**Hand-over after customer visit: brushless steering servo**

The customer makes tuning parts for 1/10 and 1/8 scale radio-controlled racing cars and sells them by catalogue and through hobby shops. Drivers want a fast, high-voltage brushless servo of standard size that drops into their present cars. Planned volume is 2,000 a year.

**Performance at 7.4 V**
- 750 degrees a second, unloaded
- 3.11 N m holding torque for short times, 3.78 N m peak
- 0.5 N m held without time limit
- 60 degrees each way, with stops beyond that
- No more than 1 degree of free play at the horn

The usual horn is 20 mm long, so its link pulls the spline sideways with up to 189 N, in any direction.

**Fit**
- Room between the car's posts: 44 x 21 mm, centred on the mounting holes, and 32 mm deep below the mounting face
- Four 4.4 mm mounting holes on 48.9 x 10.4 mm, open to the ends through 3 mm slots
- Output axis 14.45 mm inside the nearer pair of holes; shaft tip 16.2 mm above the mounting face
- Standard 25-tooth, 5.9 mm spline with an M3 horn screw, at least 3 mm of it clear
- Mass 72 g, as the cars are balanced for now

**Electrical**
- 4.8 to 8.4 V from the receiver; command pulse centred on 1520 microseconds at 333 Hz
- A torn lead must be replaceable without opening the servo. It ends in a JR-type three-way plug for 0.64 mm square pins at 2.54 mm pitch: ground, supply, signal.

**Conditions**

Dust, mud and spray, from -10 to +60 °C. No sealing class will be claimed. Gears wear in racing, so the customer must be able to change them without unsoldering anything.

**The maker**

The customer's trade is precision milling and fine gear cutting in small lots. Its grinders cannot reach into bores of a few millimetres, and a few fitters assemble everything by hand.

The designer's answer:

## What the horn asks of the inside

The body is 20 x 40 mm, which leaves room between the posts for a socket rim. The mounting face lies 28.4 mm above the bottom.

- Side pull: 3.78 N m / 20 mm = 189 N, acting 5.9 mm above the centre of the upper bearing.
- Output speed: 750 / 6 = 125 rpm.
- A 17 mm motor is the widest that leaves 1.5 mm walls in a 20 mm body. A bought unit of this size turns at 27,600 rpm unloaded and gives 23 mN m at 9 A.
- At 216.9:1 that is 27,600 / 216.9 x 6 = 763 degrees a second, and 0.023 x 216.9 x 0.77 = 3.84 N m. The 77% efficiency is an estimate.

## Fitting 217:1 between two axes

The output axis is fixed 10 mm from one end of the body. The motor stands upright 10 mm from the other, so 20 mm lie between them.

| Choice | Alternative | Why it loses |
|---|---|---|
| Four spur stages on one middle axis | Three stages of 6:1 | Each mesh on one middle axis leads to it or away from it, so the number of stages is even. Three need a second middle axis with its own pin and seats. |
| | Two stages of 14.7:1 | On equal 10 mm centres each wheel has an 18.7 mm pitch diameter. Even a 21 mm body with 1.4 mm walls leaves 18.2 mm. |
| Upright motor | Motor lying lengthwise | It needs a right-angle stage. |
| Milled aluminium case | Moulded plastic | It keeps the motor's heat in. |
| | Die casting | Three dies for 2,000 sets a year, and the bearing seats still need machining. |
| 6 x 15 x 5 upper bearing | 6 x 13 x 3.5 | It would save about 2 g, but the side pull would load it to 511 N, 16% above its static rating of 440 N. |

The stages are 10:50, 13:47, 9:36 and 11:33. The first three run on 9 mm centres and the last on 11 mm. Modules grow from 0.3 to 0.5 and faces from 0.9 to 4.8 mm as the torque rises. Pinions are shifted out to avoid undercut, and wheels in by the same amount, which keeps the centres.

The first and third gears share a 2.475 mm pin. The second gear is a bell over a tower on the deck. The tower roofs the motor pinion and carries the bell's lower bush, so two stages share the motor's axis. A window in the tower lets the first wheel reach the motor pinion.

## Output shaft and stops

Two ball bearings stand 15.7 mm apart. At peak torque the last mesh pushes with 3,780 / 8.25 / cos 20° = 488 N, shared almost equally.

- Upper: 230 + 189 x 21.6 / 15.7 = 490 N, against a static rating of 670 N
- Lower: 258 + 189 x 5.9 / 15.7 = 329 N, against 350 N

These hold for the worst direction of the link. At 3.11 N m they fall to 403 and 271 N. Makers rate both sizes differently, so the order must name the 670 N and the 350 N. The parts list names only the 670 N so far.

The boss is 17.2 mm wide round the upper bearing, and its top lies 3.6 mm below the shaft's tip. That leaves 1.6 mm above the bearing: 0.15 mm of relief, 0.95 mm for the seal and a 0.5 mm roof. The spline's grooves run out within 0.5 mm, so that the seal rubs on plain shaft.

The spline's root is 5.3 mm round a 3 mm thread: 3,780 N mm / 26.2 mm³ = 144 MPa in torsion.

A lug under the output wheel meets a block on the deck 100 degrees each way. They touch over 1.5 x 1.45 mm at 6.55 mm radius, so peak torque gives 577 N / 2.175 mm² = 265 MPa. That is close to the yield of 6061-T6. Together with the mesh force it puts about 530 N on the lower bearing, above its static rating. Before release the controller must be set to hold the torque near the stops below 3.78 x 350 / 530 = 2.5 N m, which also eases the block to 175 MPa.

## Getting heat out and keeping mud out

The motor slides into a close bore of the middle body, and two screws draw it against the deck. Five outside grooves add cooling surface. They leave 0.9 mm of wall at the sides of the motor. The transistors press on a 2 mm thermal pad on the bottom cover.

Each case joint has a 0.8 mm nitrile ring in a 0.6 mm groove, squeezed 25%. A ring on the shaft is squeezed 18%. A soft grommet seals the socket's port.

## Signals without loose wires

A hollow-shaft potentiometer grips the D-shaped stub of the output gear. Its 220 degrees cover the 200 between the stops. Its board plugs into the main board through a three-pin header. Motor terminals and right-angle socket pins are soldered straight into the main board, so there are no wires inside. The socket's pocket has two bevelled corners, which let the plug in one way round.

The plug goes 16.3 mm deep. At 11.8 mm, a plug about 14 mm long would stand 2.2 mm out of the rim, where the car's post leaves 0.7 mm. At 16.3 mm it ends 2.3 mm inside the rim and 3 mm from the post. A lead 1.7 mm thick can turn down there through a gap in the rim, with an inner radius of 3 - 1.7 = 1.3 mm. The gap is 5.6 mm wide, while the three wires leave the plug 2 x 2.54 + 1.7 = 6.8 mm across: they must close up in the bend or press the soft rim aside. The longer housing takes another 45 mm² of the main board's top, and the board's layout has still to show that all parts fit.

## Pieces and how they are made

| Pieces | Material | Process and what it asks |
|---|---|---|
| Top cover, middle body, bottom cover | 6061-T6 | Milled, anodised; pocket corners are rounded, and the gear seats of each part are cut in one clamping |
| Label plate | 5052-H32 | Laser cut, anodised, glued |
| Output gear | 16MnCr5 | Turned, milled, hobbed; spline milled with a pointed cutter as 90° V grooves that run out within 0.5 mm at the foot; hardened below the spline, ground, nickel-plated |
| Other wheels and pinions | 16MnCr5 | Turned, hobbed, case-hardened; wheels broached for their pinions; the two pinion bores that run on the middle pin are reamed before hardening, as they cannot be ground |
| Middle pin | 100Cr6 | Cut, hardened, ground centreless |
| Two inserts, two bushes | Phosphor bronze | Turned, reamed, pressed in |
| Main and sensor boards | FR4 | Etched, placed, reflowed |
| Socket housing | PBT-GF30 | Moulded, with one slide for the plug's pocket |
| Socket grommet | TPE | Moulded; catches strip from the mould |
| Insulating and thermal pads | PET, silicone | Die cut |

Bought: motor, potentiometer, ball bearings, seals, header and its socket, contact pins and M1.6 screws.

## Building it and changing gears

1. Press insert, bush and lower bearing into the deck. Slide the first gear under the tower and press the middle pin through it.
2. Fit the output gear, then the sensor board from below.
3. Solder motor and socket to the main board outside the case. Slide the group in from below, screw it down and snap in the grommet.
4. Add the bell gear and third gear, grease them, and close the top cover with its seals, bearing, insert and bush.
5. Close the bottom cover with its pads and seal.

With the top cover off, the third, bell and output gears lift out. The first gear needs the middle pin pulled. The motor pinion needs the motor group taken out and a puller.

## Verdict on each target

| Target | Verdict |
|---|---|
| 750 degrees a second | To be tested: 763 before gear friction. At 6.0 V it drops to about 620. |
| 3.78 N m peak | To be tested: 3.84 calculated |
| 3.11 N m for short times | To be tested; the motor needs 18.6 mN m |
| 0.5 N m without limit | To be tested: 0.6 estimated |
| 189 N side pull | Met by calculation: in the worst direction at peak torque the upper bearing carries 490 of its 670 N, the lower one 329 of its 350 N, a rating that its order has still to name. |
| 60 degrees each way, stops beyond | Met: stops at 100. Peak torque against them overloads the lower bearing until the controller limits it there, and hitting them at full speed is to be tested. |
| 1 degree of free play | To be tested: 0.7 estimated |
| Room between posts | Met by the case: 42.3 x 20 mm over the socket rim and the fillets under the ears, 28.4 mm deep, in a room of 44 x 21 x 32 mm. To be tested in a car with the lead plugged in: the plug ends 2.3 mm inside the rim, and the lead has 3 mm in which to turn down. |
| Holes, slots and output axis | Met: 4.4 mm holes on 48.9 x 10.4 mm with 3 mm slots; the axis lies 24.45 - 10 = 14.45 mm inside them |
| Tip height, spline and M3 screw | Met: the tip is 44.6 - 28.4 = 16.2 mm above the mounting face; 3.6 mm of shaft stands clear, with teeth at full height over 3.1 mm, where 3 are asked |
| 72 g | Missed: about 82 g, of which case 34, motor 18, gears, pin and bushes 19, the rest 11. Saving the excess would take about 30% of the case's metal: can the cars be rebalanced for 10 g more? |
| Supply and command pulse | To be tested; current is limited to 9 A |
| Replaceable lead, three-way plug | Met only while the lead still holds in its plug. Not shown for a lead torn out of it: a hook or grip for a plug 2.3 mm inside the rim has to be worked out, and pulling it out is to be tested. |
| Dust, mud, spray, -10 to +60 °C | To be tested |
| Gears changed without unsoldering | Met, with pullers for the middle pin and the motor pinion |
| 2,000 a year | Not costed: the hours of milling, gear cutting and fitting for each servo have still to be worked out |

Two more weak spots stay open. Flank pressure in the last two stages is estimated at 2,100 to 2,200 MPa at peak. That is only 8% below the steel's static limit of about 2,400 MPa, too little for an estimate, so it has to be worked out with uneven load across the faces; if it fails, the faces must grow. It is also above the endurance limit, so constant peak torque wears them and gear sets must be sold as spares. The 3.11 N m is a short-time rating: the controller has to fold the current back as the winding heats.

Please don't release the servo for production until the weight, the torque at the stops and the flank pressure are settled, the plugged-in lead has been tried in a car and a plug that has lost its lead has been pulled out.

design.py (build123d, millimetres) builds the pieces and their assembly, and ends with product, the parts list, where each made piece names the folder of its shop programs. Its other words: bodies: what moves as one, the first standing still; joins: how the copies of a body hold; joints: a tree, each at 0 in the pose drawn; stops: copies that meet at the end of a range; couples: gears, screws, belts and cables; cables: drawn only; order: each copy with the way it comes from, and how far; show: about six seconds of the product at work; yearly: how many are made in a year; spec: the ratings, loads, sizes and flows of such a product; drives: what moves each axis; tools: tool points with their payload; tolerances: datums, sizes and fits that matter, by piece. Part 1 of 2:

FILE: design.py
"""Standard-size high-voltage brushless steering servo with a milled aluminium case.

Z runs up the output shaft from the bottom face, Y along the case with the socket at -Y.
The case parts, boards and socket share this origin; gears and pins stand on their own lower face.
"""
import math
from collections import namedtuple

from build123d import *


# ---- Case
WIDTH, LENGTH, HEIGHT = 20.0, 40.0, 37.8
CORNER = 1.4                                   # upright chamfers
LOWER_JOINT, UPPER_JOINT = 3.4, 23.4
LEAD_IN, SMALL_LEAD_IN = 0.3, 0.2              # the small one where walls are thin
RUNNING, PIN_PLAY, JOURNAL_PLAY = 0.03, 0.025, 0.03    # play on a diameter
TIGHT = 0.02                                   # press on a diameter

# ---- Axes
OUTPUT_Y = -10.0
MIDDLE_Y = OUTPUT_Y + 11.0
MOTOR_Y = MIDDLE_Y + 9.0
TRAVEL = 100                                   # degrees from neutral to each stop

# ---- Ears: the standard servo mount
EAR_Z, EAR_T, EAR_SPAN, EAR_R = 28.4, 2.4, 54.6, 2.0
MOUNT_X, MOUNT_Y, MOUNT_D, MOUNT_SLOT = 10.4, 48.9, 4.4, 3.0
EAR_FILLET, WALL_SPARE = 1.0, 2.0

# ---- Top of the cover
SHELF_Z = 33.7                                 # seat of the corner screws
NOSE_Y = 9.5                                   # centre of the deck's round end
DECK_CHAMFER = 1.7
NOTCH, NOTCH_R = 4.0, 2.0                      # corners of the socket end
PANEL_Z = 38.5
PANEL = [(0, -18.0), (1.0, -17.2), (1.4, -17.0), (2.0, -17.3), (4.4, -16.8), (5.9, -15.1), (7.2, -11.5), (7.3, -6.3), (8.6, -5.8),
         (8.6, -1.0), (7.2, -0.7), (6.9, 11.5), (2.6, 16.2), (1.1, 16.2), (0, 17.1)]
LABEL = [(0, -0.8), (3.7, -0.8), (4.8, -1.5), (6.1, -0.4), (5.7, 10.7), (3.5, 12.7), (0, 12.7)]
LABEL_T, LABEL_R, LABEL_GAP = 0.3, 0.8, 0.1
FLUTE_X, FLUTE_W, FLUTE_Z = 1.6, 1.0, 37.9     # slots in the panel, 1.0 wide
FLUTES = [(12.2, 17.0)]
BOSS_D, BOSS_CHAMFER, BOSS_Z = 17.2, 0.8, 41.0
BOSS_RIM_Z = BOSS_Z - BOSS_CHAMFER
DIMPLES, DIMPLE_D, DIMPLE_RADIUS = 7, 1.0, 8.4

SCREW_D, SCREW_PITCH, SCREW_HOLE, TAP_DRILL = 1.6, 0.35, 1.7, 1.25
HEAD_D, SMALL_HEAD_D, HEAD_H = 3.0, 2.3, 1.3
CORNER_X, CORNER_Y = 8.45, 18.4
SIDE_X, SIDE_Y = 8.4, -3.7
CORNER_SCREWS = [(sx * CORNER_X, sy * CORNER_Y) for sy in (-1, 1) for sx in (-1, 1)]
SIDE_SCREWS = [(sx * SIDE_X, SIDE_Y) for sx in (-1, 1)]
SIDE_SEAT_Z, SIDE_POCKET = 37.0, 3.5
CORNER_THREAD, CORNER_DRILL = 5.1, 5.7         # depths
SIDE_THREAD, SIDE_DRILL = 3.55, 4.1

# ---- Cooling grooves of the middle body
GROOVES, GROOVE_W, GROOVE_PITCH, GROOVE_Z = 5, 1.25, 2.5, 7.75
GROOVE_FLOOR = [(0, -21.0), (6.5, -21.0), (9.0, -18.5), (9.0, -16.5), (9.4, -14.0), (9.4, 14.6), (4.6, 19.4), (0, 19.4)]

# ---- Bottom cover
FOOT_CHAMFER = 0.6
FOOT_SEAT_Z, FOOT_NOTCH, FOOT_NOTCH_R = 1.4, 3.7, 1.7
FOOT_POCKET = 3.1
FLOOR_T, LIP_T, LIP_H = 1.0, 0.7, 0.9
PAD_T, PAD_GAP, PAD_END_Y = 0.25, 0.3, 1.9     # the insulating film
HEAT_PAD_W, HEAT_PAD_L, HEAT_PAD_T = 11.6, 10.4, 2.0   # pressed 0.2 by the bridge's transistors

# ---- Both case joints: a ring lies in a groove of the lower face, inside the screws
WALL, SPIGOT_PLAY = 1.4, 0.03
WAIST_R, GEAR_WAIST_R, WAIST_BLEND = 2.15, 1.85, 2.2   # round the mid-side screws
MOUTH_R, INNER_W = 6.0, WIDTH - 2 * WALL - 0.2
CORD, GLAND_W, GLAND_DEPTH = 0.8, 1.0, 0.6

# ---- Gear train, 216.9 : 1; pinions are shifted out and wheels in by the same amount
Gear = namedtuple("Gear", "teeth module shift tip_d face backlash")
PRESSURE_ANGLE = 20
MOTOR_PINION = Gear(10, 0.3, 0.5, 3.85, 2.2, 0.015)
FIRST_WHEEL = Gear(50, 0.3, -0.5, 15.2, 0.9, 0.015)
FIRST_PINION = Gear(13, 0.3, 0.6, 4.8, 2.7, 0.015)
BELL_WHEEL = Gear(47, 0.3, -0.6, 14.3, 1.4, 0.015)
SECOND_PINION = Gear(9, 0.4, 0.5, 4.7, 5.0, 0.01)
THIRD_WHEEL = Gear(36, 0.4, -0.5, 14.7, 3.0, 0.01)
THIRD_PINION = Gear(11, 0.5, 0.5, 6.9, 8.0, 0.01)
OUTPUT_WHEEL = Gear(33, 0.5, -0.5, 16.9, 4.8, 0.01)
FIRST_SEAT_D, SECOND_SEAT_D, THIRD_SEAT_D = 4.3, 3.8, 5.9   # over the topped teeth in the wheel
ROOT_FILLET = 0.3                              # in modules
FLANK_PRESS, SEAT_MOUTH_ANGLE = 0.01, 120      # of a broached seat
BELL_D, BELL_BORE, BELL_ROOF = 8.8, 7.2, 1.8
WHEEL_HOLES, WHEEL_HOLE_D, WHEEL_RADIUS = 8, 1.8, 4.6   # lighten the third wheel
HUB_FILLET, GEAR_GAP, END_PLAY = 0.3, 0.2, 0.1

# The middle pin is pressed into the deck's insert; the bell gear runs on the two journals of its solid pinion.
Bush = namedtuple("Bush", "bore outside height")
PIN_D, JOURNAL_D, JOURNAL_L = 2.5, 2.0, 2.3
DECK_INSERT = Bush(PIN_D - 2 * PIN_PLAY, 4.5, 2.0)
PIN_INSERT = Bush(PIN_D, 4.5, 3.0)
BELL_BUSH = Bush(JOURNAL_D, 3.5, 2.5)
BUSH_PRESS, BUSH_PROUD = 0.03, 0.1
FIRST_Z = UPPER_JOINT + BUSH_PROUD
BELL_Z = FIRST_Z + FIRST_WHEEL.face + GEAR_GAP
THIRD_Z = FIRST_Z + FIRST_PINION.face
TRAIN_TOP = THIRD_Z + THIRD_PINION.face
SECOND_Z = TRAIN_TOP - SECOND_PINION.face
BELL_H = SECOND_Z + BELL_ROOF - BELL_Z
OUTPUT_Z = THIRD_Z
MOTOR_PINION_Z = BELL_Z - MOTOR_PINION.face
UPPER_BUSH_Z = TRAIN_TOP + END_PLAY
PIN_Z, PIN_TOP = FIRST_Z - DECK_INSERT.height, UPPER_BUSH_Z + PIN_INSERT.height - END_PLAY

# ---- Gear chamber
CEILING_Z, VAULT_Z = UPPER_BUSH_Z + BUSH_PROUD, SHELF_Z - 1.2
HOLLOW_RADIUS, HOLLOW_W, HOLLOW_Y, HOLLOW_Z = 5.3, 4.2, 3.0, 36.9   # lightens the cover round the bell gear's bush
TOWER_D, TOWER_BORE, TOWER_BORE_Z = 6.8, 4.4, 25.1
TOWER_Z = SECOND_Z - BUSH_PROUD
WINDOW_Y, WINDOW_H = MIDDLE_Y + 7.8, 1.25      # lets the first wheel under the tower
# A lug under the output wheel meets the flat ends of a block on the deck; the block and a key at the other end locate the cover.
LUG_RADIUS, LUG_ANGLE, LUG_FILLET = 7.3, 40, 2.1
LUG_H = OUTPUT_Z - BELL_Z
BLOCK_RADIUS, BLOCK_ANGLE, BLOCK_Z = 5.8, 360 - 2 * TRAVEL - LUG_ANGLE, OUTPUT_Z - 0.15
KEY_T, KEY_ANGLE, KEY_Z = 1.0, 120, BELL_Z - GEAR_GAP

# ---- Output shaft: the 25-tooth servo spline, with M3 for the horn screw
Bearing = namedtuple("Bearing", "bore outside width")
UPPER_BEARING, LOWER_BEARING = Bearing(6, 15, 5), Bearing(4, 11, 4)   # 696 and 694
BEARING_FIT = 0.01                             # tight in the case, sliding on the shaft
SHAFT_D, STUB_D = UPPER_BEARING.bore - BEARING_FIT, LOWER_BEARING.bore - BEARING_FIT
UPPER_BEARING_Z, LOWER_BEARING_Z = CEILING_Z, UPPER_JOINT - GEAR_GAP - LOWER_BEARING.width
UPPER_HUB_D, LOWER_HUB_D = 7.0, 5.4
SPLINE_TEETH, SPLINE_D, SPLINE_DEPTH, SPLINE_ANGLE = 25, 5.9, 0.3, 90
SPLINE_L, SPLINE_RUN_OUT = 3.6, 0.5            # the shaft seal rubs below the run-out
TIP_Z, TIP_CHAMFER, HORN_CHAMFER = 44.6, 0.5, 0.2
HORN_THREAD, HORN_THREAD_DEPTH, HORN_DRILL, HORN_DRILL_DEPTH = 3.0, 6.0, 2.5, 18.0
STUB_Z, FLAT_L, FLAT_ACROSS = 16.1, 2.5, 3.5   # the 4 mm D-shaft of a hollow-shaft potentiometer
WEB_HOLES, WEB_HOLE_D, WEB_RADIUS, WEB_STEP = 8, 2.3, 5.0, 37      # lighten the wheel
SHAFT_HOLE = 6.1
UPPER_RELIEF_D, UPPER_RELIEF, LOWER_RELIEF_D = 12.6, 0.15, 9.0     # clear of the inner rings
SHAFT_CORD, SHAFT_GLAND_D, SHAFT_GLAND_Z = 0.8, 7.3, 40.5

# ---- Motor, measured down from its front face
MOTOR_Z = 21.0
MOTOR_D, MOTOR_L, MOTOR_PILOT_D, MOTOR_PILOT_H = 17.0, 16.0, 6.0, 1.0
MOTOR_SHAFT_D, MOTOR_KNURL_D, MOTOR_SCREW_X = 1.5, 1.58, 5.5
MOTOR_SCREW_Z, COUNTERBORE_D = UPPER_JOINT - 0.5, 3.2
CAN_WALL, CAN_FRONT, CAP_T, CAP_PROUD = 0.4, 2.5, 3.0, 0.6
MOTOR_BEARING = Bearing(1.5, 4, 2)
STACK_Z, STACK_L, POLES, POLE_W = -11.2, 7.0, 6, 2.0
ROTOR_D, AIR_GAP, YOKE_BORE = 7.0, 0.2, 14.2
HALL_BOARD_T = 0.6
FINE_PITCH, PHASE_PITCH, PHASE_Y, HALL_Y = 1.27, 4.0, -2.6, 5.9
PHASE_PINS = [(k * PHASE_PITCH, PHASE_Y) for k in (-1, 0, 1)]
HALL_PINS = [((k - 2.5) * FINE_PITCH, HALL_Y) for k in range(6)]
PHASE_PIN_D, HALL_PIN_D = 0.8, 0.4
MOTOR_SCREWS = [(s * MOTOR_SCREW_X, MOTOR_Y) for s in (-1, 1)]

# ---- Boards and potentiometer; the main board touches only the motor's plastic cap and the socket
BOARD_T, BOARD_GAP, TAIL = 0.8, 0.12, 0.8
BOARD_TOP = MOTOR_Z - MOTOR_L - CAP_PROUD
BOARD_Z = BOARD_TOP - BOARD_T
BOARD_SCREW_X, BOARD_SCREW_Y, BOARD_THREAD, BOARD_DRILL = 6.4, -12.6, 3.75, 4.3
BOARD_SCREWS = [(s * BOARD_SCREW_X, BOARD_SCREW_Y) for s in (-1, 1)]
POT_D, POT_H, POT_SHAFT_D, POT_Z = 10.0, 2.2, 5.6, 15.9
POT_LEGS = [(-3.5, k * 2.0) for k in (-1, 0, 1)]
SENSOR_BOARD_Z, SENSOR_BOARD_W, SENSOR_BOARD_L, SENSOR_TAB_X, SENSOR_TAB_L = POT_Z - BOARD_T, 10.0, 16.6, 7.6, 4.6
SENSOR_SCREW_Y, SENSOR_THREAD, SENSOR_DRILL = 6.6, 2.75, 3.3
SENSOR_SCREWS = [(0, OUTPUT_Y + s * SENSOR_SCREW_Y) for s in (-1, 1)]
HEADER_X, HEADER_Y, HEADER_PIN, HEADER_W, HEADER_BODY = 6.2, -8.6, 0.4, 1.8, 1.0
HEADER_SOCKET_H, HEADER_REACH = 4.4, 3.0
HEADER_PINS = [(HEADER_X, HEADER_Y + k * FINE_PITCH) for k in (-1, 0, 1)]
LEG_HOLE, HEADER_HOLE, HALL_HOLE, PHASE_HOLE, CONTACT_HOLE = 0.8, 0.7, 0.6, 1.1, 1.2

# ---- Chamber for sensor and socket
CHAMBER_W, CHAMBER_Y, CHAMBER_END_Y, CHAMBER_R, CHAMBER_Z = 10.4, -18.5, 0.4, 2.1, 18.4
BAY_L, FRONT_BAY_Y, FRONT_BAY_W = 5.2, -15.7, 13.6     # across the chamber
CELL_X, CELL_Y, CELL_L, CELL_ANGLE, CELL_Z = 4.9, -0.3, 3.2, 25, 21.0      # lighten the body beside the motor

# ---- Socket for a JR-type three-way plug: 0.64 square pins at 2.54, keyed by its two bevelled edges
SOCKET_Z = 9.1
RIM_W, RIM_H, RIM_R, RIM_T, RIM_FILLET = 12.4, 8.2, 2.0, 1.3, 0.8
RIM_GAP = 5.6                                  # in the rim's lower side, where the lead turns down
OPENING_W, OPENING_H, OPENING_R = 8.8, 4.4, 0.5
PLUG_W, PLUG_H, PLUG_KEY, PLUG_Y, PLUG_END_Y = 8.2, 3.0, 0.7, -14.9, -5.0
PORT_W, PORT_H, PORT_R, PORT_END_Y = 10.4, 6.0, 1.2, -17.0    # in the end wall
GROMMET_SQUEEZE, CATCH_W, CATCH_H, CATCH_L = 0.15, 5.0, 0.4, 1.2
HOUSING_W, HOUSING_Y, HOUSING_END_Y, HOUSING_TOP, HOUSING_WALL = 10.0, -17.0, -3.4, 12.2, 1.2
FOOT_D, FOOT_T, DRAFT = 3.4, 1.0, 0.6
LEDGE_Z = BOARD_TOP + FOOT_T
CONTACT_Z, CONTACT_PITCH, CONTACT, CONTACT_TIP_Y = 9.5, 2.54, 0.64, -10.0
CONTACT_LEG_Y, CONTACT_BEND = -2.5, 0.3
BARB_W, BARB_L, BARB_Y = 0.8, 0.7, -4.1        # holds each pin against the plug's push
CONTACT_X = [k * CONTACT_PITCH for k in (-1, 0, 1)]

STANDING = (Align.CENTER, Align.CENTER, Align.MIN)
HANGING = (Align.CENTER, Align.CENTER, Align.MAX)


def level(z):
    return Plane.XY.offset(z)


def end_plane(y, z):
    """Across the case at y, looking out of the socket end."""
    return Plane.XZ.offset(-y).shift_origin((0, y, z))


def polar(radius, angle, y=0.0):
    return radius * math.cos(math.radians(angle)), y + radius * math.sin(math.radians(angle))


# ---------------------------------------------------------------- outlines

def symmetric(half):
    """The outline whose right half runs through these points."""
    with BuildSketch() as s:
        Polygon(*half, *[(-x, y) for x, y in reversed(half) if x], align=None)
    return s.sketch


def case_outline(grow=0.0):
    with BuildSketch() as s:
        Rectangle(WIDTH + 2 * grow, LENGTH)
        chamfer(s.vertices(), CORNER + grow)
    return s.sketch


def ear_outline():
    with BuildSketch() as s:
        RectangleRounded(WIDTH, EAR_SPAN, EAR_R)
        with GridLocations(MOUNT_X, MOUNT_Y, 2, 2):
            Circle(MOUNT_D / 2, mode=Mode.SUBTRACT)
        with GridLocations(MOUNT_X, EAR_SPAN, 2, 2):
            Rectangle(MOUNT_SLOT, EAR_SPAN - MOUNT_Y, mode=Mode.SUBTRACT)
    return s.sketch


def deck_outline():
    with BuildSketch() as s:
        with BuildLine():
            Polyline((-WIDTH / 2, NOSE_Y), (-WIDTH / 2, -LENGTH / 2), (WIDTH / 2, -LENGTH / 2), (WIDTH / 2, NOSE_Y))
            ThreePointArc((WIDTH / 2, NOSE_Y), (0, NOSE_Y + WIDTH / 2), (-WIDTH / 2, NOSE_Y))
        make_face()
    return s.sketch


def corner_notches(size, radius, ends):
    with BuildSketch() as s:
        with Locations(*[(sx * WIDTH / 2, sy * LENGTH / 2) for sx in (-1, 1) for sy in ends]):
            RectangleRounded(2 * size, 2 * size, radius)
    return s.sketch


def side_pockets(width):
    with BuildSketch() as s:
        with Locations(*[(sx * (SIDE_X + width), SIDE_Y) for sx in (-1, 1)]):
            SlotCenterToCenter(2 * width, width)
    return s.sketch


def label_outline(inset=0.0):
    with BuildSketch() as s:
        add(symmetric(LABEL))
        fillet([v for v in s.vertices() if abs(v.X) > 1], LABEL_R)
        if inset:
            offset(amount=-inset)
    return s.sketch


def flutes():
    with BuildSketch() as s:
        for y0, y1 in FLUTES:
            with Locations(*[(sx * FLUTE_X, (y0 + y1) / 2) for sx in (-1, 1)]):
                SlotCenterToCenter(y1 - y0, FLUTE_W, rotation=90)
    return s.sketch


def mouth(inset=0.0, waist=WAIST_R):
    """The opening at both case joints, drawn in round the mid-side screws."""
    width = WIDTH - 2 * WALL
    with BuildSketch() as s:
        RectangleRounded(width, LENGTH - 2 * WALL, MOUTH_R)
        with Locations(*SIDE_SCREWS):
            Circle(waist, mode=Mode.SUBTRACT)
        fillet([v for v in s.vertices() if abs(v.Y - SIDE_Y) < waist and abs(v.X) > width / 2 - 0.01], WAIST_BLEND)
        if inset:
            offset(amount=-inset)
    return s.sketch


def gear_chamber_outline():
    return mouth(waist=GEAR_WAIST_R)


def vault_outline():
    """The gear chamber at the level of the corner screws' seats."""
    with BuildSketch() as s:
        add(gear_chamber_outline())
        with Locations((0, (OUTPUT_Y + NOSE_Y) / 2)):
            SlotCenterToCenter(NOSE_Y - OUTPUT_Y, INNER_W, rotation=90, mode=Mode.INTERSECT)
    return s.sketch


def seal_line():
    """Its edge is the middle of a case seal."""
    return mouth(SPIGOT_PLAY - GLAND_W / 2)


def gland(z):
    """The groove of a case seal."""
    with BuildSketch(level(z)) as s:
        add(mouth(SPIGOT_PLAY - GLAND_W))
        add(mouth(SPIGOT_PLAY), mode=Mode.SUBTRACT)
    return s.sketch


def tray_outline(inset=0.0):
    """Inside the lip of the bottom cover."""
    return mouth(SPIGOT_PLAY + LIP_T + inset)


def bay_outline():
    return Pos(0, HEADER_Y) * rounded(INNER_W, BAY_L, CHAMBER_R)


def chamber_outline():
    """The room for sensor board and socket, with the posts of the screws left standing."""
    with BuildSketch() as s:
        with Locations((0, (CHAMBER_Y + CHAMBER_END_Y) / 2)):
            RectangleRounded(CHAMBER_W, CHAMBER_END_Y - CHAMBER_Y, CHAMBER_R)
        add(bay_outline())
        with Locations((0, FRONT_BAY_Y)):
            SlotOverall(FRONT_BAY_W, 2 * CHAMBER_R)
    return s.sketch


def pot_room_outline():
    with BuildSketch() as s:
        with Locations((0, OUTPUT_Y)):
            Circle(CHAMBER_W / 2)
        add(bay_outline())
    return s.sketch


def cells_outline():
    with BuildSketch() as s:
        for sx in (-1, 1):
            with Locations(Location((sx * CELL_X, CELL_Y), sx * CELL_ANGLE)):
                SlotCenterToCenter(CELL_L, 2 * CHAMBER_R)
    return s.sketch


def hollow_outline():
    with BuildSketch() as s:
        add(sector(MOTOR_Y, HOLLOW_RADIUS - HOLLOW_W / 2, HOLLOW_RADIUS + HOLLOW_W / 2, 90, 180))
        with Locations(*[(sx * HOLLOW_RADIUS, (HOLLOW_Y + MOTOR_Y) / 2) for sx in (-1, 1)]):
            Rectangle(HOLLOW_W, MOTOR_Y - HOLLOW_Y)
        with Locations(*[(sx * HOLLOW_RADIUS, HOLLOW_Y) for sx in (-1, 1)]):
            Circle(HOLLOW_W / 2)
    return s.sketch


def sector(y, inner, outer, toward, angle):
    """Part of a ring about (0, y), centred on the direction toward."""
    turns = (toward - angle / 2, toward, toward + angle / 2)
    with BuildSketch() as s:
        with BuildLine():
            for radius in (inner, outer):
                ThreePointArc(*[polar(radius, turn, y) for turn in turns])
            for turn in turns[::2]:
                Line(polar(inner, turn, y), polar(outer, turn, y))
        make_face()
    return s.sketch


def block_outline():
    with BuildSketch() as s:
        add(sector(OUTPUT_Y, BLOCK_RADIUS, WIDTH, -90, BLOCK_ANGLE))
        add(mouth(SPIGOT_PLAY), mode=Mode.INTERSECT)
    return s.sketch


def key_outline():
    with BuildSketch() as s:
        add(mouth(SPIGOT_PLAY))
        add(mouth(SPIGOT_PLAY + KEY_T), mode=Mode.SUBTRACT)
        add(sector(MOTOR_Y, TOWER_D, WIDTH, 90, KEY_ANGLE), mode=Mode.INTERSECT)
    return s.sketch


def lug_outline():
    with BuildSketch() as s:
        Circle(LOWER_HUB_D / 2)
        add(sector(0, LOWER_HUB_D / 4, LUG_RADIUS, 90, LUG_ANGLE))
        fillet([v for v in s.vertices() if 1 < v.Y < LOWER_HUB_D / 2], LUG_FILLET)
    return s.sketch


def gear_outline(gear, tip_d=None, thinner=0.0):
    """Involute teeth with rounded roots, one of them on +X."""
    pitch, angle = gear.module * gear.teeth / 2, math.radians(PRESSURE_ANGLE)
    base, root, tip = pitch * math.cos(angle), pitch + gear.module * (gear.shift - 1.25), (tip_d or gear.tip_d) / 2
    thickness = gear.module * (math.pi / 2 + 2 * gear.shift * math.tan(angle)) - gear.backlash - thinner
    blend = ROOT_FILLET * gear.module
    start = max(base, root + blend)

    def point(r, side, flare=0.0):
        roll = math.acos(base / max(r, start))
        half = thickness / 2 / pitch + math.tan(angle) - angle - math.tan(roll) + roll + flare / r
        return r * math.cos(half), side * r * math.sin(half)

    with BuildSketch() as tooth:
        with BuildLine():
            for side in (-1, 1):
                ThreePointArc(*[point(r, side) for r in (start, (start + tip) / 2, tip)])
                if start > root + blend:
                    Line(point(start, side), point(root + blend, side))
                ThreePointArc(point(root + blend, side), point(root + 0.3 * blend, side, 0.28 * blend), point(root, side, 0.9 * blend))
            ThreePointArc(point(tip, -1), (tip, 0), point(tip, 1))
            Polyline(point(root, 1, 0.9 * blend), (0.8 * root, 0), point(root, -1, 0.9 * blend))
        make_face()
    with BuildSketch() as s:
        Circle(root)
        with PolarLocations(0, gear.teeth):
            add(tooth.sketch)
    return s.sketch


def seat_outline(pinion, seat_d):
    """The broached hole that takes a pinion's topped teeth."""
    return gear_outline(pinion, seat_d, FLANK_PRESS)


def rounded(width, height, radius):
    with BuildSketch() as s:
        RectangleRounded(width, height, radius)
    return s.sketch


def turned(*points):
    """A half section through (diameter, z) points, to revolve about Z."""
    with BuildSketch(Plane.XZ) as s:
        Polygon(*[(d / 2, z) for d, z in points], align=None)
    return s.sketch


def rim_edges(builder, z, inner=False):
    """The outer edges, or those of the widest opening, of the largest flat face at height z."""
    face = max((f for f in builder.faces().filter_by(Plane.XY) if abs(f.center().Z - z) < 1e-4), key=lambda f: f.area)
    return (max(face.inner_wires(), key=lambda w: w.length) if inner else face.outer_wire()).edges()


# ---------------------------------------------------------------- holes, each as its room down from z = 0

def drill_point(d, angle=140):
    return d / 2 / math.tan(math.radians(angle / 2))


def tapped_hole(thread, drilled, d=SCREW_D, core=TAP_DRILL):
    with BuildPart() as p:
        revolve(turned((0, 0), (d, 0), (d, -thread), (core, -thread), (core, -drilled), (0, -drilled - drill_point(core))), Axis.Z)
    return p.part


def seat(d, depth, lead_in):
    with BuildPart() as p:
        revolve(turned((0, 0), (d + 2 * lead_in, 0), (d, -lead_in), (d, -depth), (0, -depth)), Axis.Z)
    return p.part


def bush_seat(bush):
    return seat(bush.outside, bush.height - BUSH_PROUD, SMALL_LEAD_IN)


def from_below(x, y, z):
    return Location((x, y, z), (180, 0, 0))


# ---------------------------------------------------------------- case

UPPER_SEAT_D, LOWER_SEAT_D = UPPER_BEARING.outside - BEARING_FIT, LOWER_BEARING.outside - BEARING_FIT
COVER_BORES = [(UPPER_RELIEF_D, UPPER_BEARING_Z + UPPER_BEARING.width + UPPER_RELIEF), (SHAFT_GLAND_D, SHAFT_GLAND_Z), (SHAFT_HOLE, BOSS_Z)]
COVER_BUSHES = [(PIN_INSERT, MIDDLE_Y), (BELL_BUSH, MOTOR_Y)]


def make_top_cover():
    with BuildPart() as p:
        # Walls and ears, filleted oversize and then trimmed to the ears' outline
        extrude(level(UPPER_JOINT) * case_outline(WALL_SPARE), SHELF_Z - UPPER_JOINT)
        with Locations((0, 0, EAR_Z)):
            Box(2 * WIDTH, 2 * LENGTH, EAR_T, align=STANDING)
        fillet(rim_edges(p, EAR_Z + EAR_T, inner=True), EAR_FILLET)
        fillet(rim_edges(p, EAR_Z, inner=True), EAR_FILLET)
        extrude(ear_outline(), HEIGHT, mode=Mode.INTERSECT)

        # Deck with its chamfer, raised panel, label recess and screw seats
        extrude(level(SHELF_Z) * deck_outline(), PANEL_Z - SHELF_Z, dir=(0, 0, 1))
        chamfer(rim_edges(p, PANEL_Z), DECK_CHAMFER + PANEL_Z - HEIGHT)
        with BuildSketch(level(HEIGHT)):
            Rectangle(WIDTH, LENGTH)
            add(symmetric(PANEL), mode=Mode.SUBTRACT)
        extrude(amount=PANEL_Z - HEIGHT, mode=Mode.SUBTRACT)
        extrude(level(PANEL_Z) * label_outline(), LABEL_T, dir=(0, 0, -1), mode=Mode.SUBTRACT)
        extrude(level(FLUTE_Z) * flutes(), PANEL_Z - FLUTE_Z, mode=Mode.SUBTRACT)
        extrude(level(SHELF_Z) * corner_notches(NOTCH, NOTCH_R, [-1]), PANEL_Z - SHELF_Z, mode=Mode.SUBTRACT)
        extrude(level(SIDE_SEAT_Z) * side_pockets(SIDE_POCKET), PANEL_Z - SIDE_SEAT_Z, mode=Mode.SUBTRACT)

        # Output boss, rooted below the deck's chamfer to keep a wall round the bearing
        with Locations((0, OUTPUT_Y, SIDE_SEAT_Z)):
            Cylinder(BOSS_D / 2, BOSS_RIM_Z - SIDE_SEAT_Z, align=STANDING)
        with Locations((0, OUTPUT_Y, BOSS_RIM_Z)):
            Cone(BOSS_D / 2, BOSS_D / 2 - BOSS_CHAMFER, BOSS_CHAMFER, align=STANDING)
            with PolarLocations(DIMPLE_RADIUS, DIMPLES, start_angle=-90):
                Cylinder(DIMPLE_D / 2, BOSS_CHAMFER, align=STANDING, mode=Mode.SUBTRACT)

        # Gear chamber and the seats of insert and bush
        extrude(level(UPPER_JOINT) * gear_chamber_outline(), VAULT_Z - UPPER_JOINT, mode=Mode.SUBTRACT)
        extrude(level(VAULT_Z) * vault_outline(), CEILING_Z - VAULT_Z, dir=(0, 0, 1), mode=Mode.SUBTRACT)
        extrude(level(CEILING_Z) * hollow_outline(), HOLLOW_Z - CEILING_Z, dir=(0, 0, 1), mode=Mode.SUBTRACT)
        for bush, y in COVER_BUSHES:
            with Locations(from_below(0, y, CEILING_Z)):
                add(bush_seat(bush), mode=Mode.SUBTRACT)

        # Seat of the upper bearing and of the shaft seal
        with Locations(from_below(0, OUTPUT_Y, CEILING_Z)):
            add(seat(UPPER_SEAT_D, UPPER_BEARING.width, LEAD_IN), mode=Mode.SUBTRACT)
            for d, z in COVER_BORES:
                Cylinder(d / 2, z - CEILING_Z, align=HANGING, mode=Mode.SUBTRACT)
        with Locations(*[(x, y, HEIGHT) for x, y in CORNER_SCREWS + SIDE_SCREWS]):
            Hole(SCREW_HOLE / 2)
    return p.part


MOTOR_BORES = [(MOTOR_D, MOTOR_Z), (MOTOR_PILOT_D, MOTOR_Z + MOTOR_PILOT_H + END_PLAY), (TOWER_BORE, TOWER_BORE_Z)]
DECK_BUSHES = [(DECK_INSERT, MIDDLE_Y, UPPER_JOINT), (BELL_BUSH, MOTOR_Y, TOWER_Z)]
COVER_THREADS = [(CORNER_SCREWS, CORNER_THREAD, CORNER_DRILL), (SIDE_SCREWS, SIDE_THREAD, SIDE_DRILL)]
LOWER_THREADS = [(LOWER_JOINT, *hole) for hole in COVER_THREADS] + [
    (LEDGE_Z, BOARD_SCREWS, BOARD_THREAD, BOARD_DRILL), (POT_Z, SENSOR_SCREWS, SENSOR_THREAD, SENSOR_DRILL)]


def spigot(outline, z):
    """The part of the mouth's spigot that stands on this outline."""
    with BuildPart() as p:
        extrude(level(UPPER_JOINT) * mouth(SPIGOT_PLAY), z - UPPER_JOINT)
        chamfer(rim_edges(p, z), LEAD_IN)
        extrude(level(UPPER_JOINT) * outline, z - UPPER_JOINT, dir=(0, 0, 1), mode=Mode.INTERSECT)
    return p.part


def make_middle_body():
    with BuildPart() as p:
        extrude(level(LOWER_JOINT) * case_outline(), UPPER_JOINT - LOWER_JOINT)
        with BuildSketch(*[level(GROOVE_Z + k * GROOVE_PITCH) for k in range(GROOVES)]):
            Rectangle(WIDTH, LENGTH)
            add(symmetric(GROOVE_FLOOR), mode=Mode.SUBTRACT)
        extrude(amount=GROOVE_W, mode=Mode.SUBTRACT)

        # Gear deck: stop block, key, seal groove and the tower over the motor pinion
        add([spigot(block_outline(), BLOCK_Z), spigot(key_outline(), KEY_Z)])
        extrude(gland(UPPER_JOINT), -GLAND_DEPTH, mode=Mode.SUBTRACT)
        with Locations((0, MOTOR_Y, UPPER_JOINT)):
            Cylinder(TOWER_D / 2, TOWER_Z - UPPER_JOINT, align=STANDING)
        with Locations((0, WINDOW_Y, UPPER_JOINT)):
            Box(TOWER_D, TOWER_D, WINDOW_H, align=(Align.CENTER, Align.MAX, Align.MIN), mode=Mode.SUBTRACT)

        # Seats of the lower bearing, the insert and the bush
        with Locations((0, OUTPUT_Y, UPPER_JOINT)):
            add(seat(LOWER_SEAT_D, UPPER_JOINT - LOWER_BEARING_Z, LEAD_IN), mode=Mode.SUBTRACT)
            Cylinder(LOWER_RELIEF_D / 2, UPPER_JOINT - CHAMBER_Z, align=HANGING, mode=Mode.SUBTRACT)
        for bush, y, z in DECK_BUSHES:
            with Locations((0, y, z)):
                add(bush_seat(bush), mode=Mode.SUBTRACT)

        # Board recess, chambers and motor bore, open downward, and the socket's port
        extrude(level(LOWER_JOINT) * mouth(), LEDGE_Z - LOWER_JOINT, mode=Mode.SUBTRACT)
        for outline, z in ((chamber_outline(), POT_Z), (pot_room_outline(), CHAMBER_Z), (cells_outline(), CELL_Z)):
            extrude(level(LEDGE_Z) * outline, z - LEDGE_Z, dir=(0, 0, 1), mode=Mode.SUBTRACT)
        with Locations((0, MOTOR_Y, LEDGE_Z)):
            for d, z in MOTOR_BORES:
                Cylinder(d / 2, z - LEDGE_Z, align=STANDING, mode=Mode.SUBTRACT)
        extrude(end_plane(-LENGTH / 2, SOCKET_Z) * rounded(PORT_W, PORT_H, PORT_R), -LENGTH / 2 - PORT_END_Y, mode=Mode.SUBTRACT)
        chamfer(p.faces().sort_by(Axis.Y)[0].inner_wires()[0].edges(), LEAD_IN)

        # Holes for the screws of motor, boards and covers
        with Locations(*[(x, y, UPPER_JOINT) for x, y in MOTOR_SCREWS]):
            CounterBoreHole(SCREW_HOLE / 2, COUNTERBORE_D / 2, UPPER_JOINT - MOTOR_SCREW_Z, UPPER_JOINT - MOTOR_Z)
        for spots, *depths in COVER_THREADS:
            with Locations(*[(x, y, UPPER_JOINT) for x, y in spots]):
                add(tapped_hole(*depths), mode=Mode.SUBTRACT)
        for z, spots, *depths in LOWER_THREADS:
            with Locations(*[from_below(x, y, z) for x, y in spots]):
                add(tapped_hole(*depths), mode=Mode.SUBTRACT)
    return p.part


def foot_recesses():
    with BuildSketch() as s:
        add(corner_notches(FOOT_NOTCH, FOOT_NOTCH_R, [-1, 1]))
        add(side_pockets(FOOT_POCKET))
    return s.sketch


LIP_Z = LOWER_JOINT + LIP_H


def make_bottom_cover():
    with BuildPart() as p:
        Box(WIDTH, LENGTH, FOOT_SEAT_Z, align=STANDING)
        chamfer(rim_edges(p, 0), FOOT_CHAMFER)
        extrude(foot_recesses(), FOOT_SEAT_Z, mode=Mode.SUBTRACT)
        extrude(level(FOOT_SEAT_Z) * case_outline(), LOWER_JOINT - FOOT_SEAT_Z)

        # Lip that locates the cover, seal groove and tray
        extrude(level(LOWER_JOINT) * mouth(SPIGOT_PLAY), LIP_H)
        chamfer(rim_edges(p, LIP_Z), LEAD_IN)
        extrude(gland(LOWER_JOINT), -GLAND_DEPTH, mode=Mode.SUBTRACT)
        extrude(level(FLOOR_T) * tray_outline(), LIP_Z - FLOOR_T, mode=Mode.SUBTRACT)
        with Locations(*[(x, y, LOWER_JOINT) for x, y in CORNER_SCREWS + SIDE_SCREWS]):
            Cylinder(SCREW_HOLE / 2, LOWER_JOINT - FOOT_SEAT_Z, align=HANGING, mode=Mode.SUBTRACT)
    return p.part


def make_label_plate():
    with BuildPart() as p:
        extrude(label_outline(LABEL_GAP), LABEL_T, dir=(0, 0, 1))
    return p.part


def pad_outline():
    with BuildSketch() as s:
        add(tray_outline(PAD_GAP))
        with Locations((0, PAD_END_Y)):
            Rectangle(WIDTH, LENGTH, align=(Align.CENTER, Align.MIN), mode=Mode.SUBTRACT)
        fillet(s.vertices().group_by(Axis.Y)[-1], 1.0)
    return s.sketch


def make_insulating_pad():
    with BuildPart() as p:
        extrude(pad_outline(), PAD_T)
    return p.part


def heat_pad_outline():
    return rounded(HEAT_PAD_W, HEAT_PAD_L, 1.0)


def make_thermal_pad():
    with BuildPart() as p:
        extrude(heat_pad_outline(), HEAT_PAD_T)
    return p.part


def make_case_seal():
    path = seal_line().face().outer_wire()
    with BuildPart() as p:
        with BuildSketch(Plane(path @ 0, z_dir=path % 0)):
            Circle(CORD / 2)
        sweep(path=path)
    return p.part


def make_shaft_seal():
    with BuildPart() as p:
        Torus((SHAFT_D + SHAFT_GLAND_D) / 4, SHAFT_CORD / 2)
    return p.part


def make_screw(length, head_d=HEAD_D):
    """A miniature screw with a rounded head, lower than that of ISO 4762."""
    key, crown = (1.5, 0.6) if head_d == HEAD_D else (0.9, 0.6)
    with BuildPart() as p:
        Cylinder(head_d / 2, HEAD_H, align=STANDING)
        fillet(rim_edges(p, HEAD_H), crown)
        fillet(rim_edges(p, 0), 0.25 if head_d == HEAD_D else 0.1)
        Cylinder(SCREW_D / 2, length, align=HANGING)
        chamfer(rim_edges(p, -length), SCREW_PITCH / 2)
        with BuildSketch(level(HEAD_H)):
            RegularPolygon(key / 2, 6, major_radius=False)
        extrude(amount=-0.9, mode=Mode.SUBTRACT)
    return p.part


# ---------------------------------------------------------------- gear train

def make_motor_pinion():
    with BuildPart() as p:
        extrude(gear_outline(MOTOR_PINION), MOTOR_PINION.face)
        with Locations(from_below(0, 0, 0)):
            add(seat(MOTOR_SHAFT_D, MOTOR_PINION.face, SMALL_LEAD_IN), mode=Mode.SUBTRACT)
    return p.part


def topped_pinion(gear, seat_d, seat_length):
    """Its teeth are topped and bevelled at the lower end, where they are pressed into the wheel."""
    over = seat_d + TIGHT
    with BuildPart() as p:
        extrude(gear_outline(gear), gear.face)
        revolve(turned((over - 2 * SMALL_LEAD_IN, 0), (2 * over, 0), (2 * over, seat_length), (over, seat_length), (over, SMALL_LEAD_IN)),
                Axis.Z, mode=Mode.SUBTRACT)
    return p.part


def bored_pinion(gear, seat_d, seat_length):
    with BuildPart() as p:
        add(topped_pinion(gear, seat_d, seat_length))
        with Locations(from_below(0, 0, 0), (0, 0, gear.face)):
            add(seat(PIN_D, gear.face, SMALL_LEAD_IN), mode=Mode.SUBTRACT)
    return p.part


def make_first_pinion():
    return bored_pinion(FIRST_PINION, FIRST_SEAT_D, FIRST_WHEEL.face)


def make_second_pinion():
    with BuildPart() as p:
        add(topped_pinion(SECOND_PINION, SECOND_SEAT_D, BELL_ROOF))
        with Locations((0, 0, -JOURNAL_L)):
            add(pin(JOURNAL_D - JOURNAL_PLAY, SECOND_PINION.face + 2 * JOURNAL_L))
    return p.part


def make_third_pinion():
    return bored_pinion(THIRD_PINION, THIRD_SEAT_D, THIRD_WHEEL.face)


def seat_mouth(seat_d, z):
    """The countersink that leads a pinion into its seat."""
    d = seat_d + SMALL_LEAD_IN
    return turned((0, z - drill_point(d, SEAT_MOUTH_ANGLE)), (d, z), (0, z))


WHEEL_SPOTS = [polar(WHEEL_RADIUS, k * 360 / WHEEL_HOLES) for k in range(WHEEL_HOLES)]


def wheel(gear, mate, seat_d):
    with BuildPart() as p:
        extrude(gear_outline(gear), gear.face)
        extrude(seat_outline(mate, seat_d), gear.face, mode=Mode.SUBTRACT)
        revolve(seat_mouth(seat_d, gear.face), Axis.Z, mode=Mode.SUBTRACT)
    return p.part


def make_first_wheel():
    return wheel(FIRST_WHEEL, FIRST_PINION, FIRST_SEAT_D)


def make_third_wheel():
    with BuildPart() as p:
        add(wheel(THIRD_WHEEL, THIRD_PINION, THIRD_SEAT_D))
        with Locations(*WHEEL_SPOTS):
            Hole(WHEEL_HOLE_D / 2)
    return p.part


def make_bell_wheel():
    with BuildPart() as p:
        extrude(gear_outline(BELL_WHEEL), BELL_WHEEL.face)
        Cylinder(BELL_D / 2, BELL_H, align=STANDING)
        fillet(rim_edges(p, BELL_WHEEL.face, inner=True), HUB_FILLET)
        chamfer(rim_edges(p, BELL_H), LEAD_IN)
        Cylinder(BELL_BORE / 2, BELL_H - BELL_ROOF, align=STANDING, mode=Mode.SUBTRACT)
        extrude(seat_outline(SECOND_PINION, SECOND_SEAT_D), BELL_H, mode=Mode.SUBTRACT)
        revolve(seat_mouth(SECOND_SEAT_D, BELL_H), Axis.Z, mode=Mode.SUBTRACT)
    return p.part


# Heights on the output gear, from the underside of its wheel
SHAFT_L = TIP_Z - OUTPUT_Z
SHOULDER_Z = UPPER_BEARING_Z - END_PLAY - OUTPUT_Z
SPLINE_Z = SHAFT_L - SPLINE_L - SPLINE_RUN_OUT
LOWER_HUB_L, STUB_L = OUTPUT_Z - LOWER_BEARING_Z - LOWER_BEARING.width, OUTPUT_Z - STUB_Z
WEB_SPOTS = [polar(WEB_RADIUS, -90 + (k - (WEB_HOLES - 1) / 2) * WEB_STEP) for k in range(WEB_HOLES)]


def spline_groove():
    """One V groove on +X, down from the tip and running out at its foot."""
    root, half = SPLINE_D / 2 - SPLINE_DEPTH, SPLINE_DEPTH * math.tan(math.radians(SPLINE_ANGLE / 2))
    with BuildPart() as p:
        with BuildSketch(level(-SPLINE_L)) as vee:
            Polygon((root, 0), (SPLINE_D / 2, -half), (SPLINE_D / 2, half), align=None)
        extrude(vee.sketch, SPLINE_L)
        extrude(vee.sketch, math.hypot(SPLINE_DEPTH, SPLINE_RUN_OUT), dir=(SPLINE_DEPTH, 0, -SPLINE_RUN_OUT))
    return p.part


def stub_flat():
    """What is milled off the stub, and what the potentiometer's hollow shaft fills."""
    with BuildSketch() as s:
        with Locations((0, FLAT_ACROSS - STUB_D / 2)):
            Rectangle(STUB_D, STUB_D, align=(Align.CENTER, Align.MIN))
    return s.sketch


def make_output_gear():
    with BuildPart() as p:
        with Locations((0, 0, SPLINE_Z)):
            Cylinder(SPLINE_D / 2, SHAFT_L - SPLINE_Z, align=STANDING)
        chamfer(rim_edges(p, SHAFT_L), TIP_CHAMFER)
        with Locations((0, 0, SHAFT_L)):
            with PolarLocations(0, SPLINE_TEETH):
                add(spline_groove(), mode=Mode.SUBTRACT)
        # Wheel, hub and upper journal
        extrude(gear_outline(OUTPUT_WHEEL), OUTPUT_WHEEL.face)
        Cylinder(UPPER_HUB_D / 2, SHOULDER_Z, align=STANDING)
        fillet(rim_edges(p, OUTPUT_WHEEL.face, inner=True), HUB_FILLET)
        Cylinder(SHAFT_D / 2, SPLINE_Z, align=STANDING)
        with Locations(*WEB_SPOTS):
            Cylinder(WEB_HOLE_D / 2, OUTPUT_WHEEL.face, align=STANDING, mode=Mode.SUBTRACT)
        with Locations((0, 0, SHAFT_L)):
            add(tapped_hole(HORN_THREAD_DEPTH, HORN_DRILL_DEPTH, HORN_THREAD, HORN_DRILL), mode=Mode.SUBTRACT)
        chamfer(rim_edges(p, SHAFT_L, inner=True), HORN_CHAMFER)
        # Stop lug, lower hub, and the stub for the lower bearing and the potentiometer
        extrude(lug_outline(), LUG_H, dir=(0, 0, -1))
        Cylinder(LOWER_HUB_D / 2, LOWER_HUB_L, align=HANGING)
        Cylinder(STUB_D / 2, STUB_L, align=HANGING)
        chamfer(rim_edges(p, -STUB_L), LEAD_IN)
        extrude(level(-STUB_L) * stub_flat(), FLAT_L, mode=Mode.SUBTRACT)
    return p.part


def pin(d, length):
    with BuildPart() as p:
        Cylinder(d / 2, length, align=STANDING)
        chamfer(p.edges().filter_by(GeomType.CIRCLE), LEAD_IN)
    return p.part


def make_middle_pin():
    return pin(PIN_D - PIN_PLAY, PIN_TOP - PIN_Z)


def bronze_bush(bush):
    """The lower end leads into its seat, the upper one leads the pin in."""
    with BuildPart() as p:
        Cylinder((bush.outside + BUSH_PRESS) / 2, bush.height, align=STANDING)
        chamfer(rim_edges(p, 0), SMALL_LEAD_IN)
        Hole(bush.bore / 2)
        chamfer(rim_edges(p, bush.height, inner=True), SMALL_LEAD_IN)
    return p.part


def make_deck_insert():
    return bronze_bush(DECK_INSERT)


def make_pin_insert():
    return bronze_bush(PIN_INSERT)


def make_bell_bush():
    return bronze_bush(BELL_BUSH)


def ring(bore, outside, width):
    with BuildPart() as p:
        Cylinder(outside / 2, width, align=STANDING)
        Hole(bore / 2)
    return p.part


def make_inner_ring(b):
    with BuildPart() as p:
        add(ring(b.bore, b.bore + 0.3 * (b.outside - b.bore), b.width))
        chamfer(p.edges().filter_by(GeomType.CIRCLE), 0.15)
    return p.part


def make_outer_ring(b):
    """Balls and cage are drawn as one with the ring"""
    land, cage = b.outside - 0.3 * (b.outside - b.bore), b.bore + 0.3 * (b.outside - b.bore) + 0.1
    with BuildPart() as p:
        add(ring(land, b.outside, b.width))
        chamfer(p.edges().filter_by(GeomType.CIRCLE).group_by(SortBy.RADIUS)[-1], 0.15)
        with Locations((0, 0, 0.3)):
            add(ring(cage, land, b.width - 0.6))
    return p.part


# ---------------------------------------------------------------- motor, bought as a unit

CAN_BORE = MOTOR_D - RUNNING - 2 * CAN_WALL
CAP_Z = CAP_T - CAP_PROUD - MOTOR_L
TERMINAL_L = MOTOR_Z + CAP_Z - (BOARD_Z - TAIL)


def make_motor_can():
    with BuildPart() as p:
        Cylinder((MOTOR_D - RUNNING) / 2, MOTOR_L, align=HANGING)
        chamfer(rim_edges(p, 0), LEAD_IN)
        Cylinder((MOTOR_PILOT_D - RUNNING) / 2, MOTOR_PILOT_H, align=STANDING)
        with Locations((0, 0, -CAN_FRONT)):
            Cylinder(CAN_BORE / 2, MOTOR_L, align=HANGING, mode=Mode.SUBTRACT)
            Cylinder(MOTOR_BEARING.outside / 2, MOTOR_BEARING.width, align=STANDING, mode=Mode.SUBTRACT)
        Hole(MOTOR_SHAFT_D / 2 + 0.25)
        with GridLocations(2 * MOTOR_SCREW_X, 0, 2, 1):
            Hole(SCREW_D / 2)
    return p.part


def make_motor_stator():
    bore = ROTOR_D / 2 + AIR_GAP
    with BuildPart() as p:
        with BuildSketch():
            Circle(bore + 0.5)
            with PolarLocations(bore, POLES, start_angle=180 / POLES):
                Rectangle(2, 1, mode=Mode.SUBTRACT)
            with PolarLocations((bore + CAN_BORE / 2) / 2, POLES):
                Rectangle(CAN_BORE / 2 - bore - 0.4, POLE_W)
            Circle(bore, mode=Mode.SUBTRACT)
        extrude(amount=STACK_L)
        add(ring(YOKE_BORE, CAN_BORE, STACK_L))
    return p.part


def make_motor_coil():
    with BuildPart() as p:
        with BuildSketch(Plane.YZ.offset(ROTOR_D / 2 + 0.8)):
            with Locations((0, STACK_L / 2)):
                RectangleRounded(POLE_W + 2, STACK_L + 2.4, 1.2)
                Rectangle(POLE_W, STACK_L, mode=Mode.SUBTRACT)
        extrude(amount=2.4)
    return p.part

def make_motor_rotor():
    with BuildPart() as p:
        with Locations((0, 0, MOTOR_PINION_Z + MOTOR_PINION.face - MOTOR_Z)):
            Cylinder(MOTOR_SHAFT_D / 2, MOTOR_L + 3.5, align=HANGING)
            Cylinder(MOTOR_KNURL_D / 2, MOTOR_PINION.face, align=HANGING)
        with Locations((0, 0, STACK_Z + STACK_L / 2)):
            Cylinder(ROTOR_D / 2, STACK_L + 2)
    return p.part


def terminal_holes():
    with BuildSketch() as s:
        for spots, d in ((PHASE_PINS, PHASE_PIN_D), (HALL_PINS, HALL_PIN_D)):
            with Locations(*spots):
                Circle(d / 2)
    return s.sketch


def make_motor_end_cap():
    with BuildPart() as p:
        Cylinder(CAN_BORE / 2, CAP_T, align=HANGING)
        Cylinder(MOTOR_BEARING.outside / 2, MOTOR_BEARING.width, align=HANGING, mode=Mode.SUBTRACT)
        extrude(terminal_holes(), -CAP_T, mode=Mode.SUBTRACT)
    return p.part


def make_hall_board():
    with BuildPart() as p:
        add(ring(MOTOR_BEARING.outside, CAN_BORE - 0.4, HALL_BOARD_T))
        with BuildSketch(level(HALL_BOARD_T)):
            with PolarLocations(ROTOR_D / 2 + 1.2, 3, start_angle=180 / POLES):
                Rectangle(1.2, 1.6)
        extrude(amount=0.5)
    return p.part


def make_terminal(d):
    with BuildPart() as p:
        Cylinder(d / 2, TERMINAL_L, align=HANGING)
    return p.part


# ---------------------------------------------------------------- sensor, boards and socket

def make_potentiometer():
    with BuildPart() as p:
        add(ring(POT_SHAFT_D + 2 * RUNNING, POT_D, POT_H))
        with BuildSketch():
            with Locations(*POT_LEGS):
                Rectangle(0.3, 0.6)
        extrude(amount=-BOARD_T - TAIL)
    return p.part


def make_potentiometer_shaft():
    """Hollow; it grips the flat of the output gear's stub."""
    with BuildPart() as p:
        with BuildSketch(level(END_PLAY)):
            Circle(STUB_D / 2)
            with Locations((0, -TIGHT)):
                add(stub_flat(), mode=Mode.SUBTRACT)
        hole = extrude(amount=POT_H, mode=Mode.PRIVATE)
        with Locations((0, 0, END_PLAY)):
            Cylinder(POT_SHAFT_D / 2, POT_H - END_PLAY, align=STANDING)
        add(hole, mode=Mode.SUBTRACT)
        chamfer(rim_edges(p, POT_H, inner=True), SMALL_LEAD_IN)
    return p.part


def header_pins(side):
    with BuildSketch() as s:
        with GridLocations(0, FINE_PITCH, 1, 3):
            Rectangle(side, side)
    return s.sketch


HEADER_L, HEADER_SOCKET_TOP = 3 * FINE_PITCH + 0.3, BOARD_TOP + HEADER_SOCKET_H


def make_board_header():
    with BuildPart() as p:
        extrude(level(POT_Z + TAIL) * header_pins(HEADER_PIN), HEADER_SOCKET_TOP - HEADER_REACH - POT_Z - TAIL)
        for z, align in ((HEADER_SOCKET_TOP + GEAR_GAP, STANDING), (SENSOR_BOARD_Z, HANGING)):
            with Locations((0, 0, z)):
                Box(HEADER_W, HEADER_L, HEADER_BODY, align=align)
    return p.part


def make_board_socket():
    with BuildPart() as p:
        with Locations((0, 0, BOARD_TOP)):
            Box(HEADER_W, HEADER_L, HEADER_SOCKET_H, align=STANDING)
        extrude(level(BOARD_TOP) * header_pins(HEADER_PIN), -BOARD_T - TAIL)
        extrude(level(HEADER_SOCKET_TOP) * header_pins(HEADER_PIN), -HEADER_REACH - 2 * LEAD_IN, mode=Mode.SUBTRACT)
        extrude(level(HEADER_SOCKET_TOP) * header_pins(HEADER_PIN + 2 * LEAD_IN), -LEAD_IN, taper=45, mode=Mode.SUBTRACT)
    return p.part


def board(outline, holes):
    with BuildPart() as p:
        extrude(outline, BOARD_T)
        for spots, d in holes:
            with Locations(*spots):
                Hole(d / 2)
    return p.part


PHASE_PADS = [(x, MOTOR_Y + y) for x, y in PHASE_PINS]
HALL_PADS = [(x, MOTOR_Y + y) for x, y in HALL_PINS]
CONTACT_PADS = [(x, CONTACT_LEG_Y) for x in CONTACT_X]
POT_PADS = [(x, OUTPUT_Y + y) for x, y in POT_LEGS]


def main_board_outline():
    return tray_outline(BOARD_GAP)


def sensor_board_outline():
    with BuildSketch() as s:
        with Locations((0, OUTPUT_Y)):
            RectangleRounded(SENSOR_BOARD_W, SENSOR_BOARD_L, CHAMBER_R)
        with Locations((0, HEADER_Y)):
            Rectangle(SENSOR_TAB_X, SENSOR_TAB_L, align=(Align.MIN, Align.CENTER))
        fillet(s.vertices().group_by(Axis.X)[-1], 1.0)
    return s.sketch


def make_main_board():
    return board(main_board_outline(),
                 [(PHASE_PADS, PHASE_HOLE), (CONTACT_PADS, CONTACT_HOLE), (HALL_PADS, HALL_HOLE), (HEADER_PINS, HEADER_HOLE),
                  (BOARD_SCREWS, SCREW_HOLE)])


def make_sensor_board():
    return board(sensor_board_outline(), [(POT_PADS, LEG_HOLE), (HEADER_PINS, HEADER_HOLE), (SENSOR_SCREWS, SCREW_HOLE)])


def keyed(width, height, key):
    """A rectangle with its two lower corners bevelled."""
    with BuildSketch() as s:
        Rectangle(width, height)
        chamfer(s.vertices().group_by(Axis.Y)[0], key)
    return s.sketch


def socket_hollow():
    """The funnel, the keyed pocket of the plug and the holes of the pins."""
    pocket = end_plane(PLUG_Y, CONTACT_Z) * keyed(PLUG_W, PLUG_H, PLUG_KEY)
    with BuildPart() as p:
        loft([end_plane(HOUSING_Y, SOCKET_Z) * keyed(OPENING_W, OPENING_H, SMALL_LEAD_IN), pocket], ruled=True)
        extrude(pocket, PLUG_Y - PLUG_END_Y, taper=DRAFT)
        with BuildSketch(end_plane(PLUG_END_Y, CONTACT_Z)):
            with GridLocations(CONTACT_PITCH, 0, 3, 1):
                Rectangle(CONTACT - 2 * TIGHT, CONTACT - 2 * TIGHT)
        extrude(amount=PLUG_END_Y - HOUSING_END_Y)
    return p.part


def socket_shell():
    """It stands on the main board, and its two feet are the board's spacers"""
    with BuildPart() as p:
        with BuildSketch(level(BOARD_TOP)):
            with Locations((0, HOUSING_Y)):
                RectangleRounded(HOUSING_W, 2 * (HOUSING_END_Y - HOUSING_Y), OPENING_R)
        extrude(amount=HOUSING_TOP - BOARD_TOP, taper=DRAFT)
        split(bisect_by=end_plane(HOUSING_Y, 0), keep=Keep.BOTTOM)
        with BuildSketch(level(BOARD_TOP)):
            with Locations((0, BOARD_SCREW_Y)):
                SlotCenterToCenter(2 * BOARD_SCREW_X, FOOT_D)
            with Locations(*BOARD_SCREWS):
                Circle(SCREW_HOLE / 2, mode=Mode.SUBTRACT)
        extrude(amount=FOOT_T)
        cored = rounded(HOUSING_W - 2 * HOUSING_WALL, HOUSING_END_Y - HOUSING_WALL - PLUG_Y, OPENING_R)
        extrude(Pos(0, (PLUG_Y + HOUSING_END_Y - HOUSING_WALL) / 2, BOARD_TOP) * cored, CONTACT_Z - PLUG_H / 2 - HOUSING_WALL - BOARD_TOP,
                taper=DRAFT, mode=Mode.SUBTRACT)
    return p.part


def make_socket_housing():
    with BuildPart() as p:
        add(socket_shell())
        add(socket_hollow(), mode=Mode.SUBTRACT)
    return p.part


FACE_Y, SLEEVE_END_Y = -LENGTH / 2 - RIM_T, HOUSING_Y + GROMMET_SQUEEZE


def grommet_opening():
    with BuildPart() as p:
        extrude(end_plane(SLEEVE_END_Y, SOCKET_Z) * rounded(OPENING_W, OPENING_H, OPENING_R), SLEEVE_END_Y - FACE_Y, taper=-DRAFT)
    return p.part


def grommet_shell():
    wall = end_plane(-LENGTH / 2, SOCKET_Z)
    with BuildPart() as p:
        extrude(wall * rounded(RIM_W, RIM_H, RIM_R), RIM_T)
        fillet(p.faces().sort_by(Axis.Y)[0].edges(), RIM_FILLET)
        # The sleeve seals in the port and on the housing's face, and catches behind the wall
        extrude(wall * rounded(PORT_W + GROMMET_SQUEEZE, PORT_H + GROMMET_SQUEEZE, PORT_R), -LENGTH / 2 - SLEEVE_END_Y, taper=DRAFT)
        with BuildSketch(Plane.YZ.shift_origin((0, CHAMBER_Y, SOCKET_Z))):
            Polygon((0, -PORT_H / 2 - CATCH_H), (CATCH_L, -PORT_H / 2), (CATCH_L, PORT_H / 2), (0, PORT_H / 2 + CATCH_H), align=None)
        extrude(amount=CATCH_W / 2, both=True)
    return p.part


def make_socket_grommet():
    with BuildPart() as p:
        add(grommet_shell())
        add(grommet_opening(), mode=Mode.SUBTRACT)
        with Locations((0, -LENGTH / 2, SOCKET_Z)):
            Box(RIM_GAP, RIM_T, RIM_H, align=(Align.CENTER, Align.MAX, Align.MAX), mode=Mode.SUBTRACT)
    return p.part


def make_socket_pin():
    half, reach, drop = CONTACT / 2, CONTACT_LEG_Y - CONTACT_TIP_Y, BOARD_Z - TAIL - CONTACT_Z
    with BuildPart() as p:
        with BuildSketch(Plane.YZ) as side:
            Polygon((0, half), (0, -half), (reach - half, -half), (reach - half, drop), (reach + half, drop), (reach + half, half), align=None)
            inner, outer = (side.vertices().sort_by_distance((reach + k * half, k * half))[0] for k in (-1, 1))
            fillet(inner, CONTACT_BEND)
            fillet(side.vertices().sort_by_distance(outer)[0], CONTACT_BEND + CONTACT)
        extrude(amount=half, both=True)
        chamfer(p.faces().sort_by(Axis.Y)[0].edges(), 0.12)
        edge = BARB_Y - CONTACT_TIP_Y
        extrude(symmetric([(half, edge - BARB_L), (BARB_W / 2, edge)]), half, both=True)
    return p.part
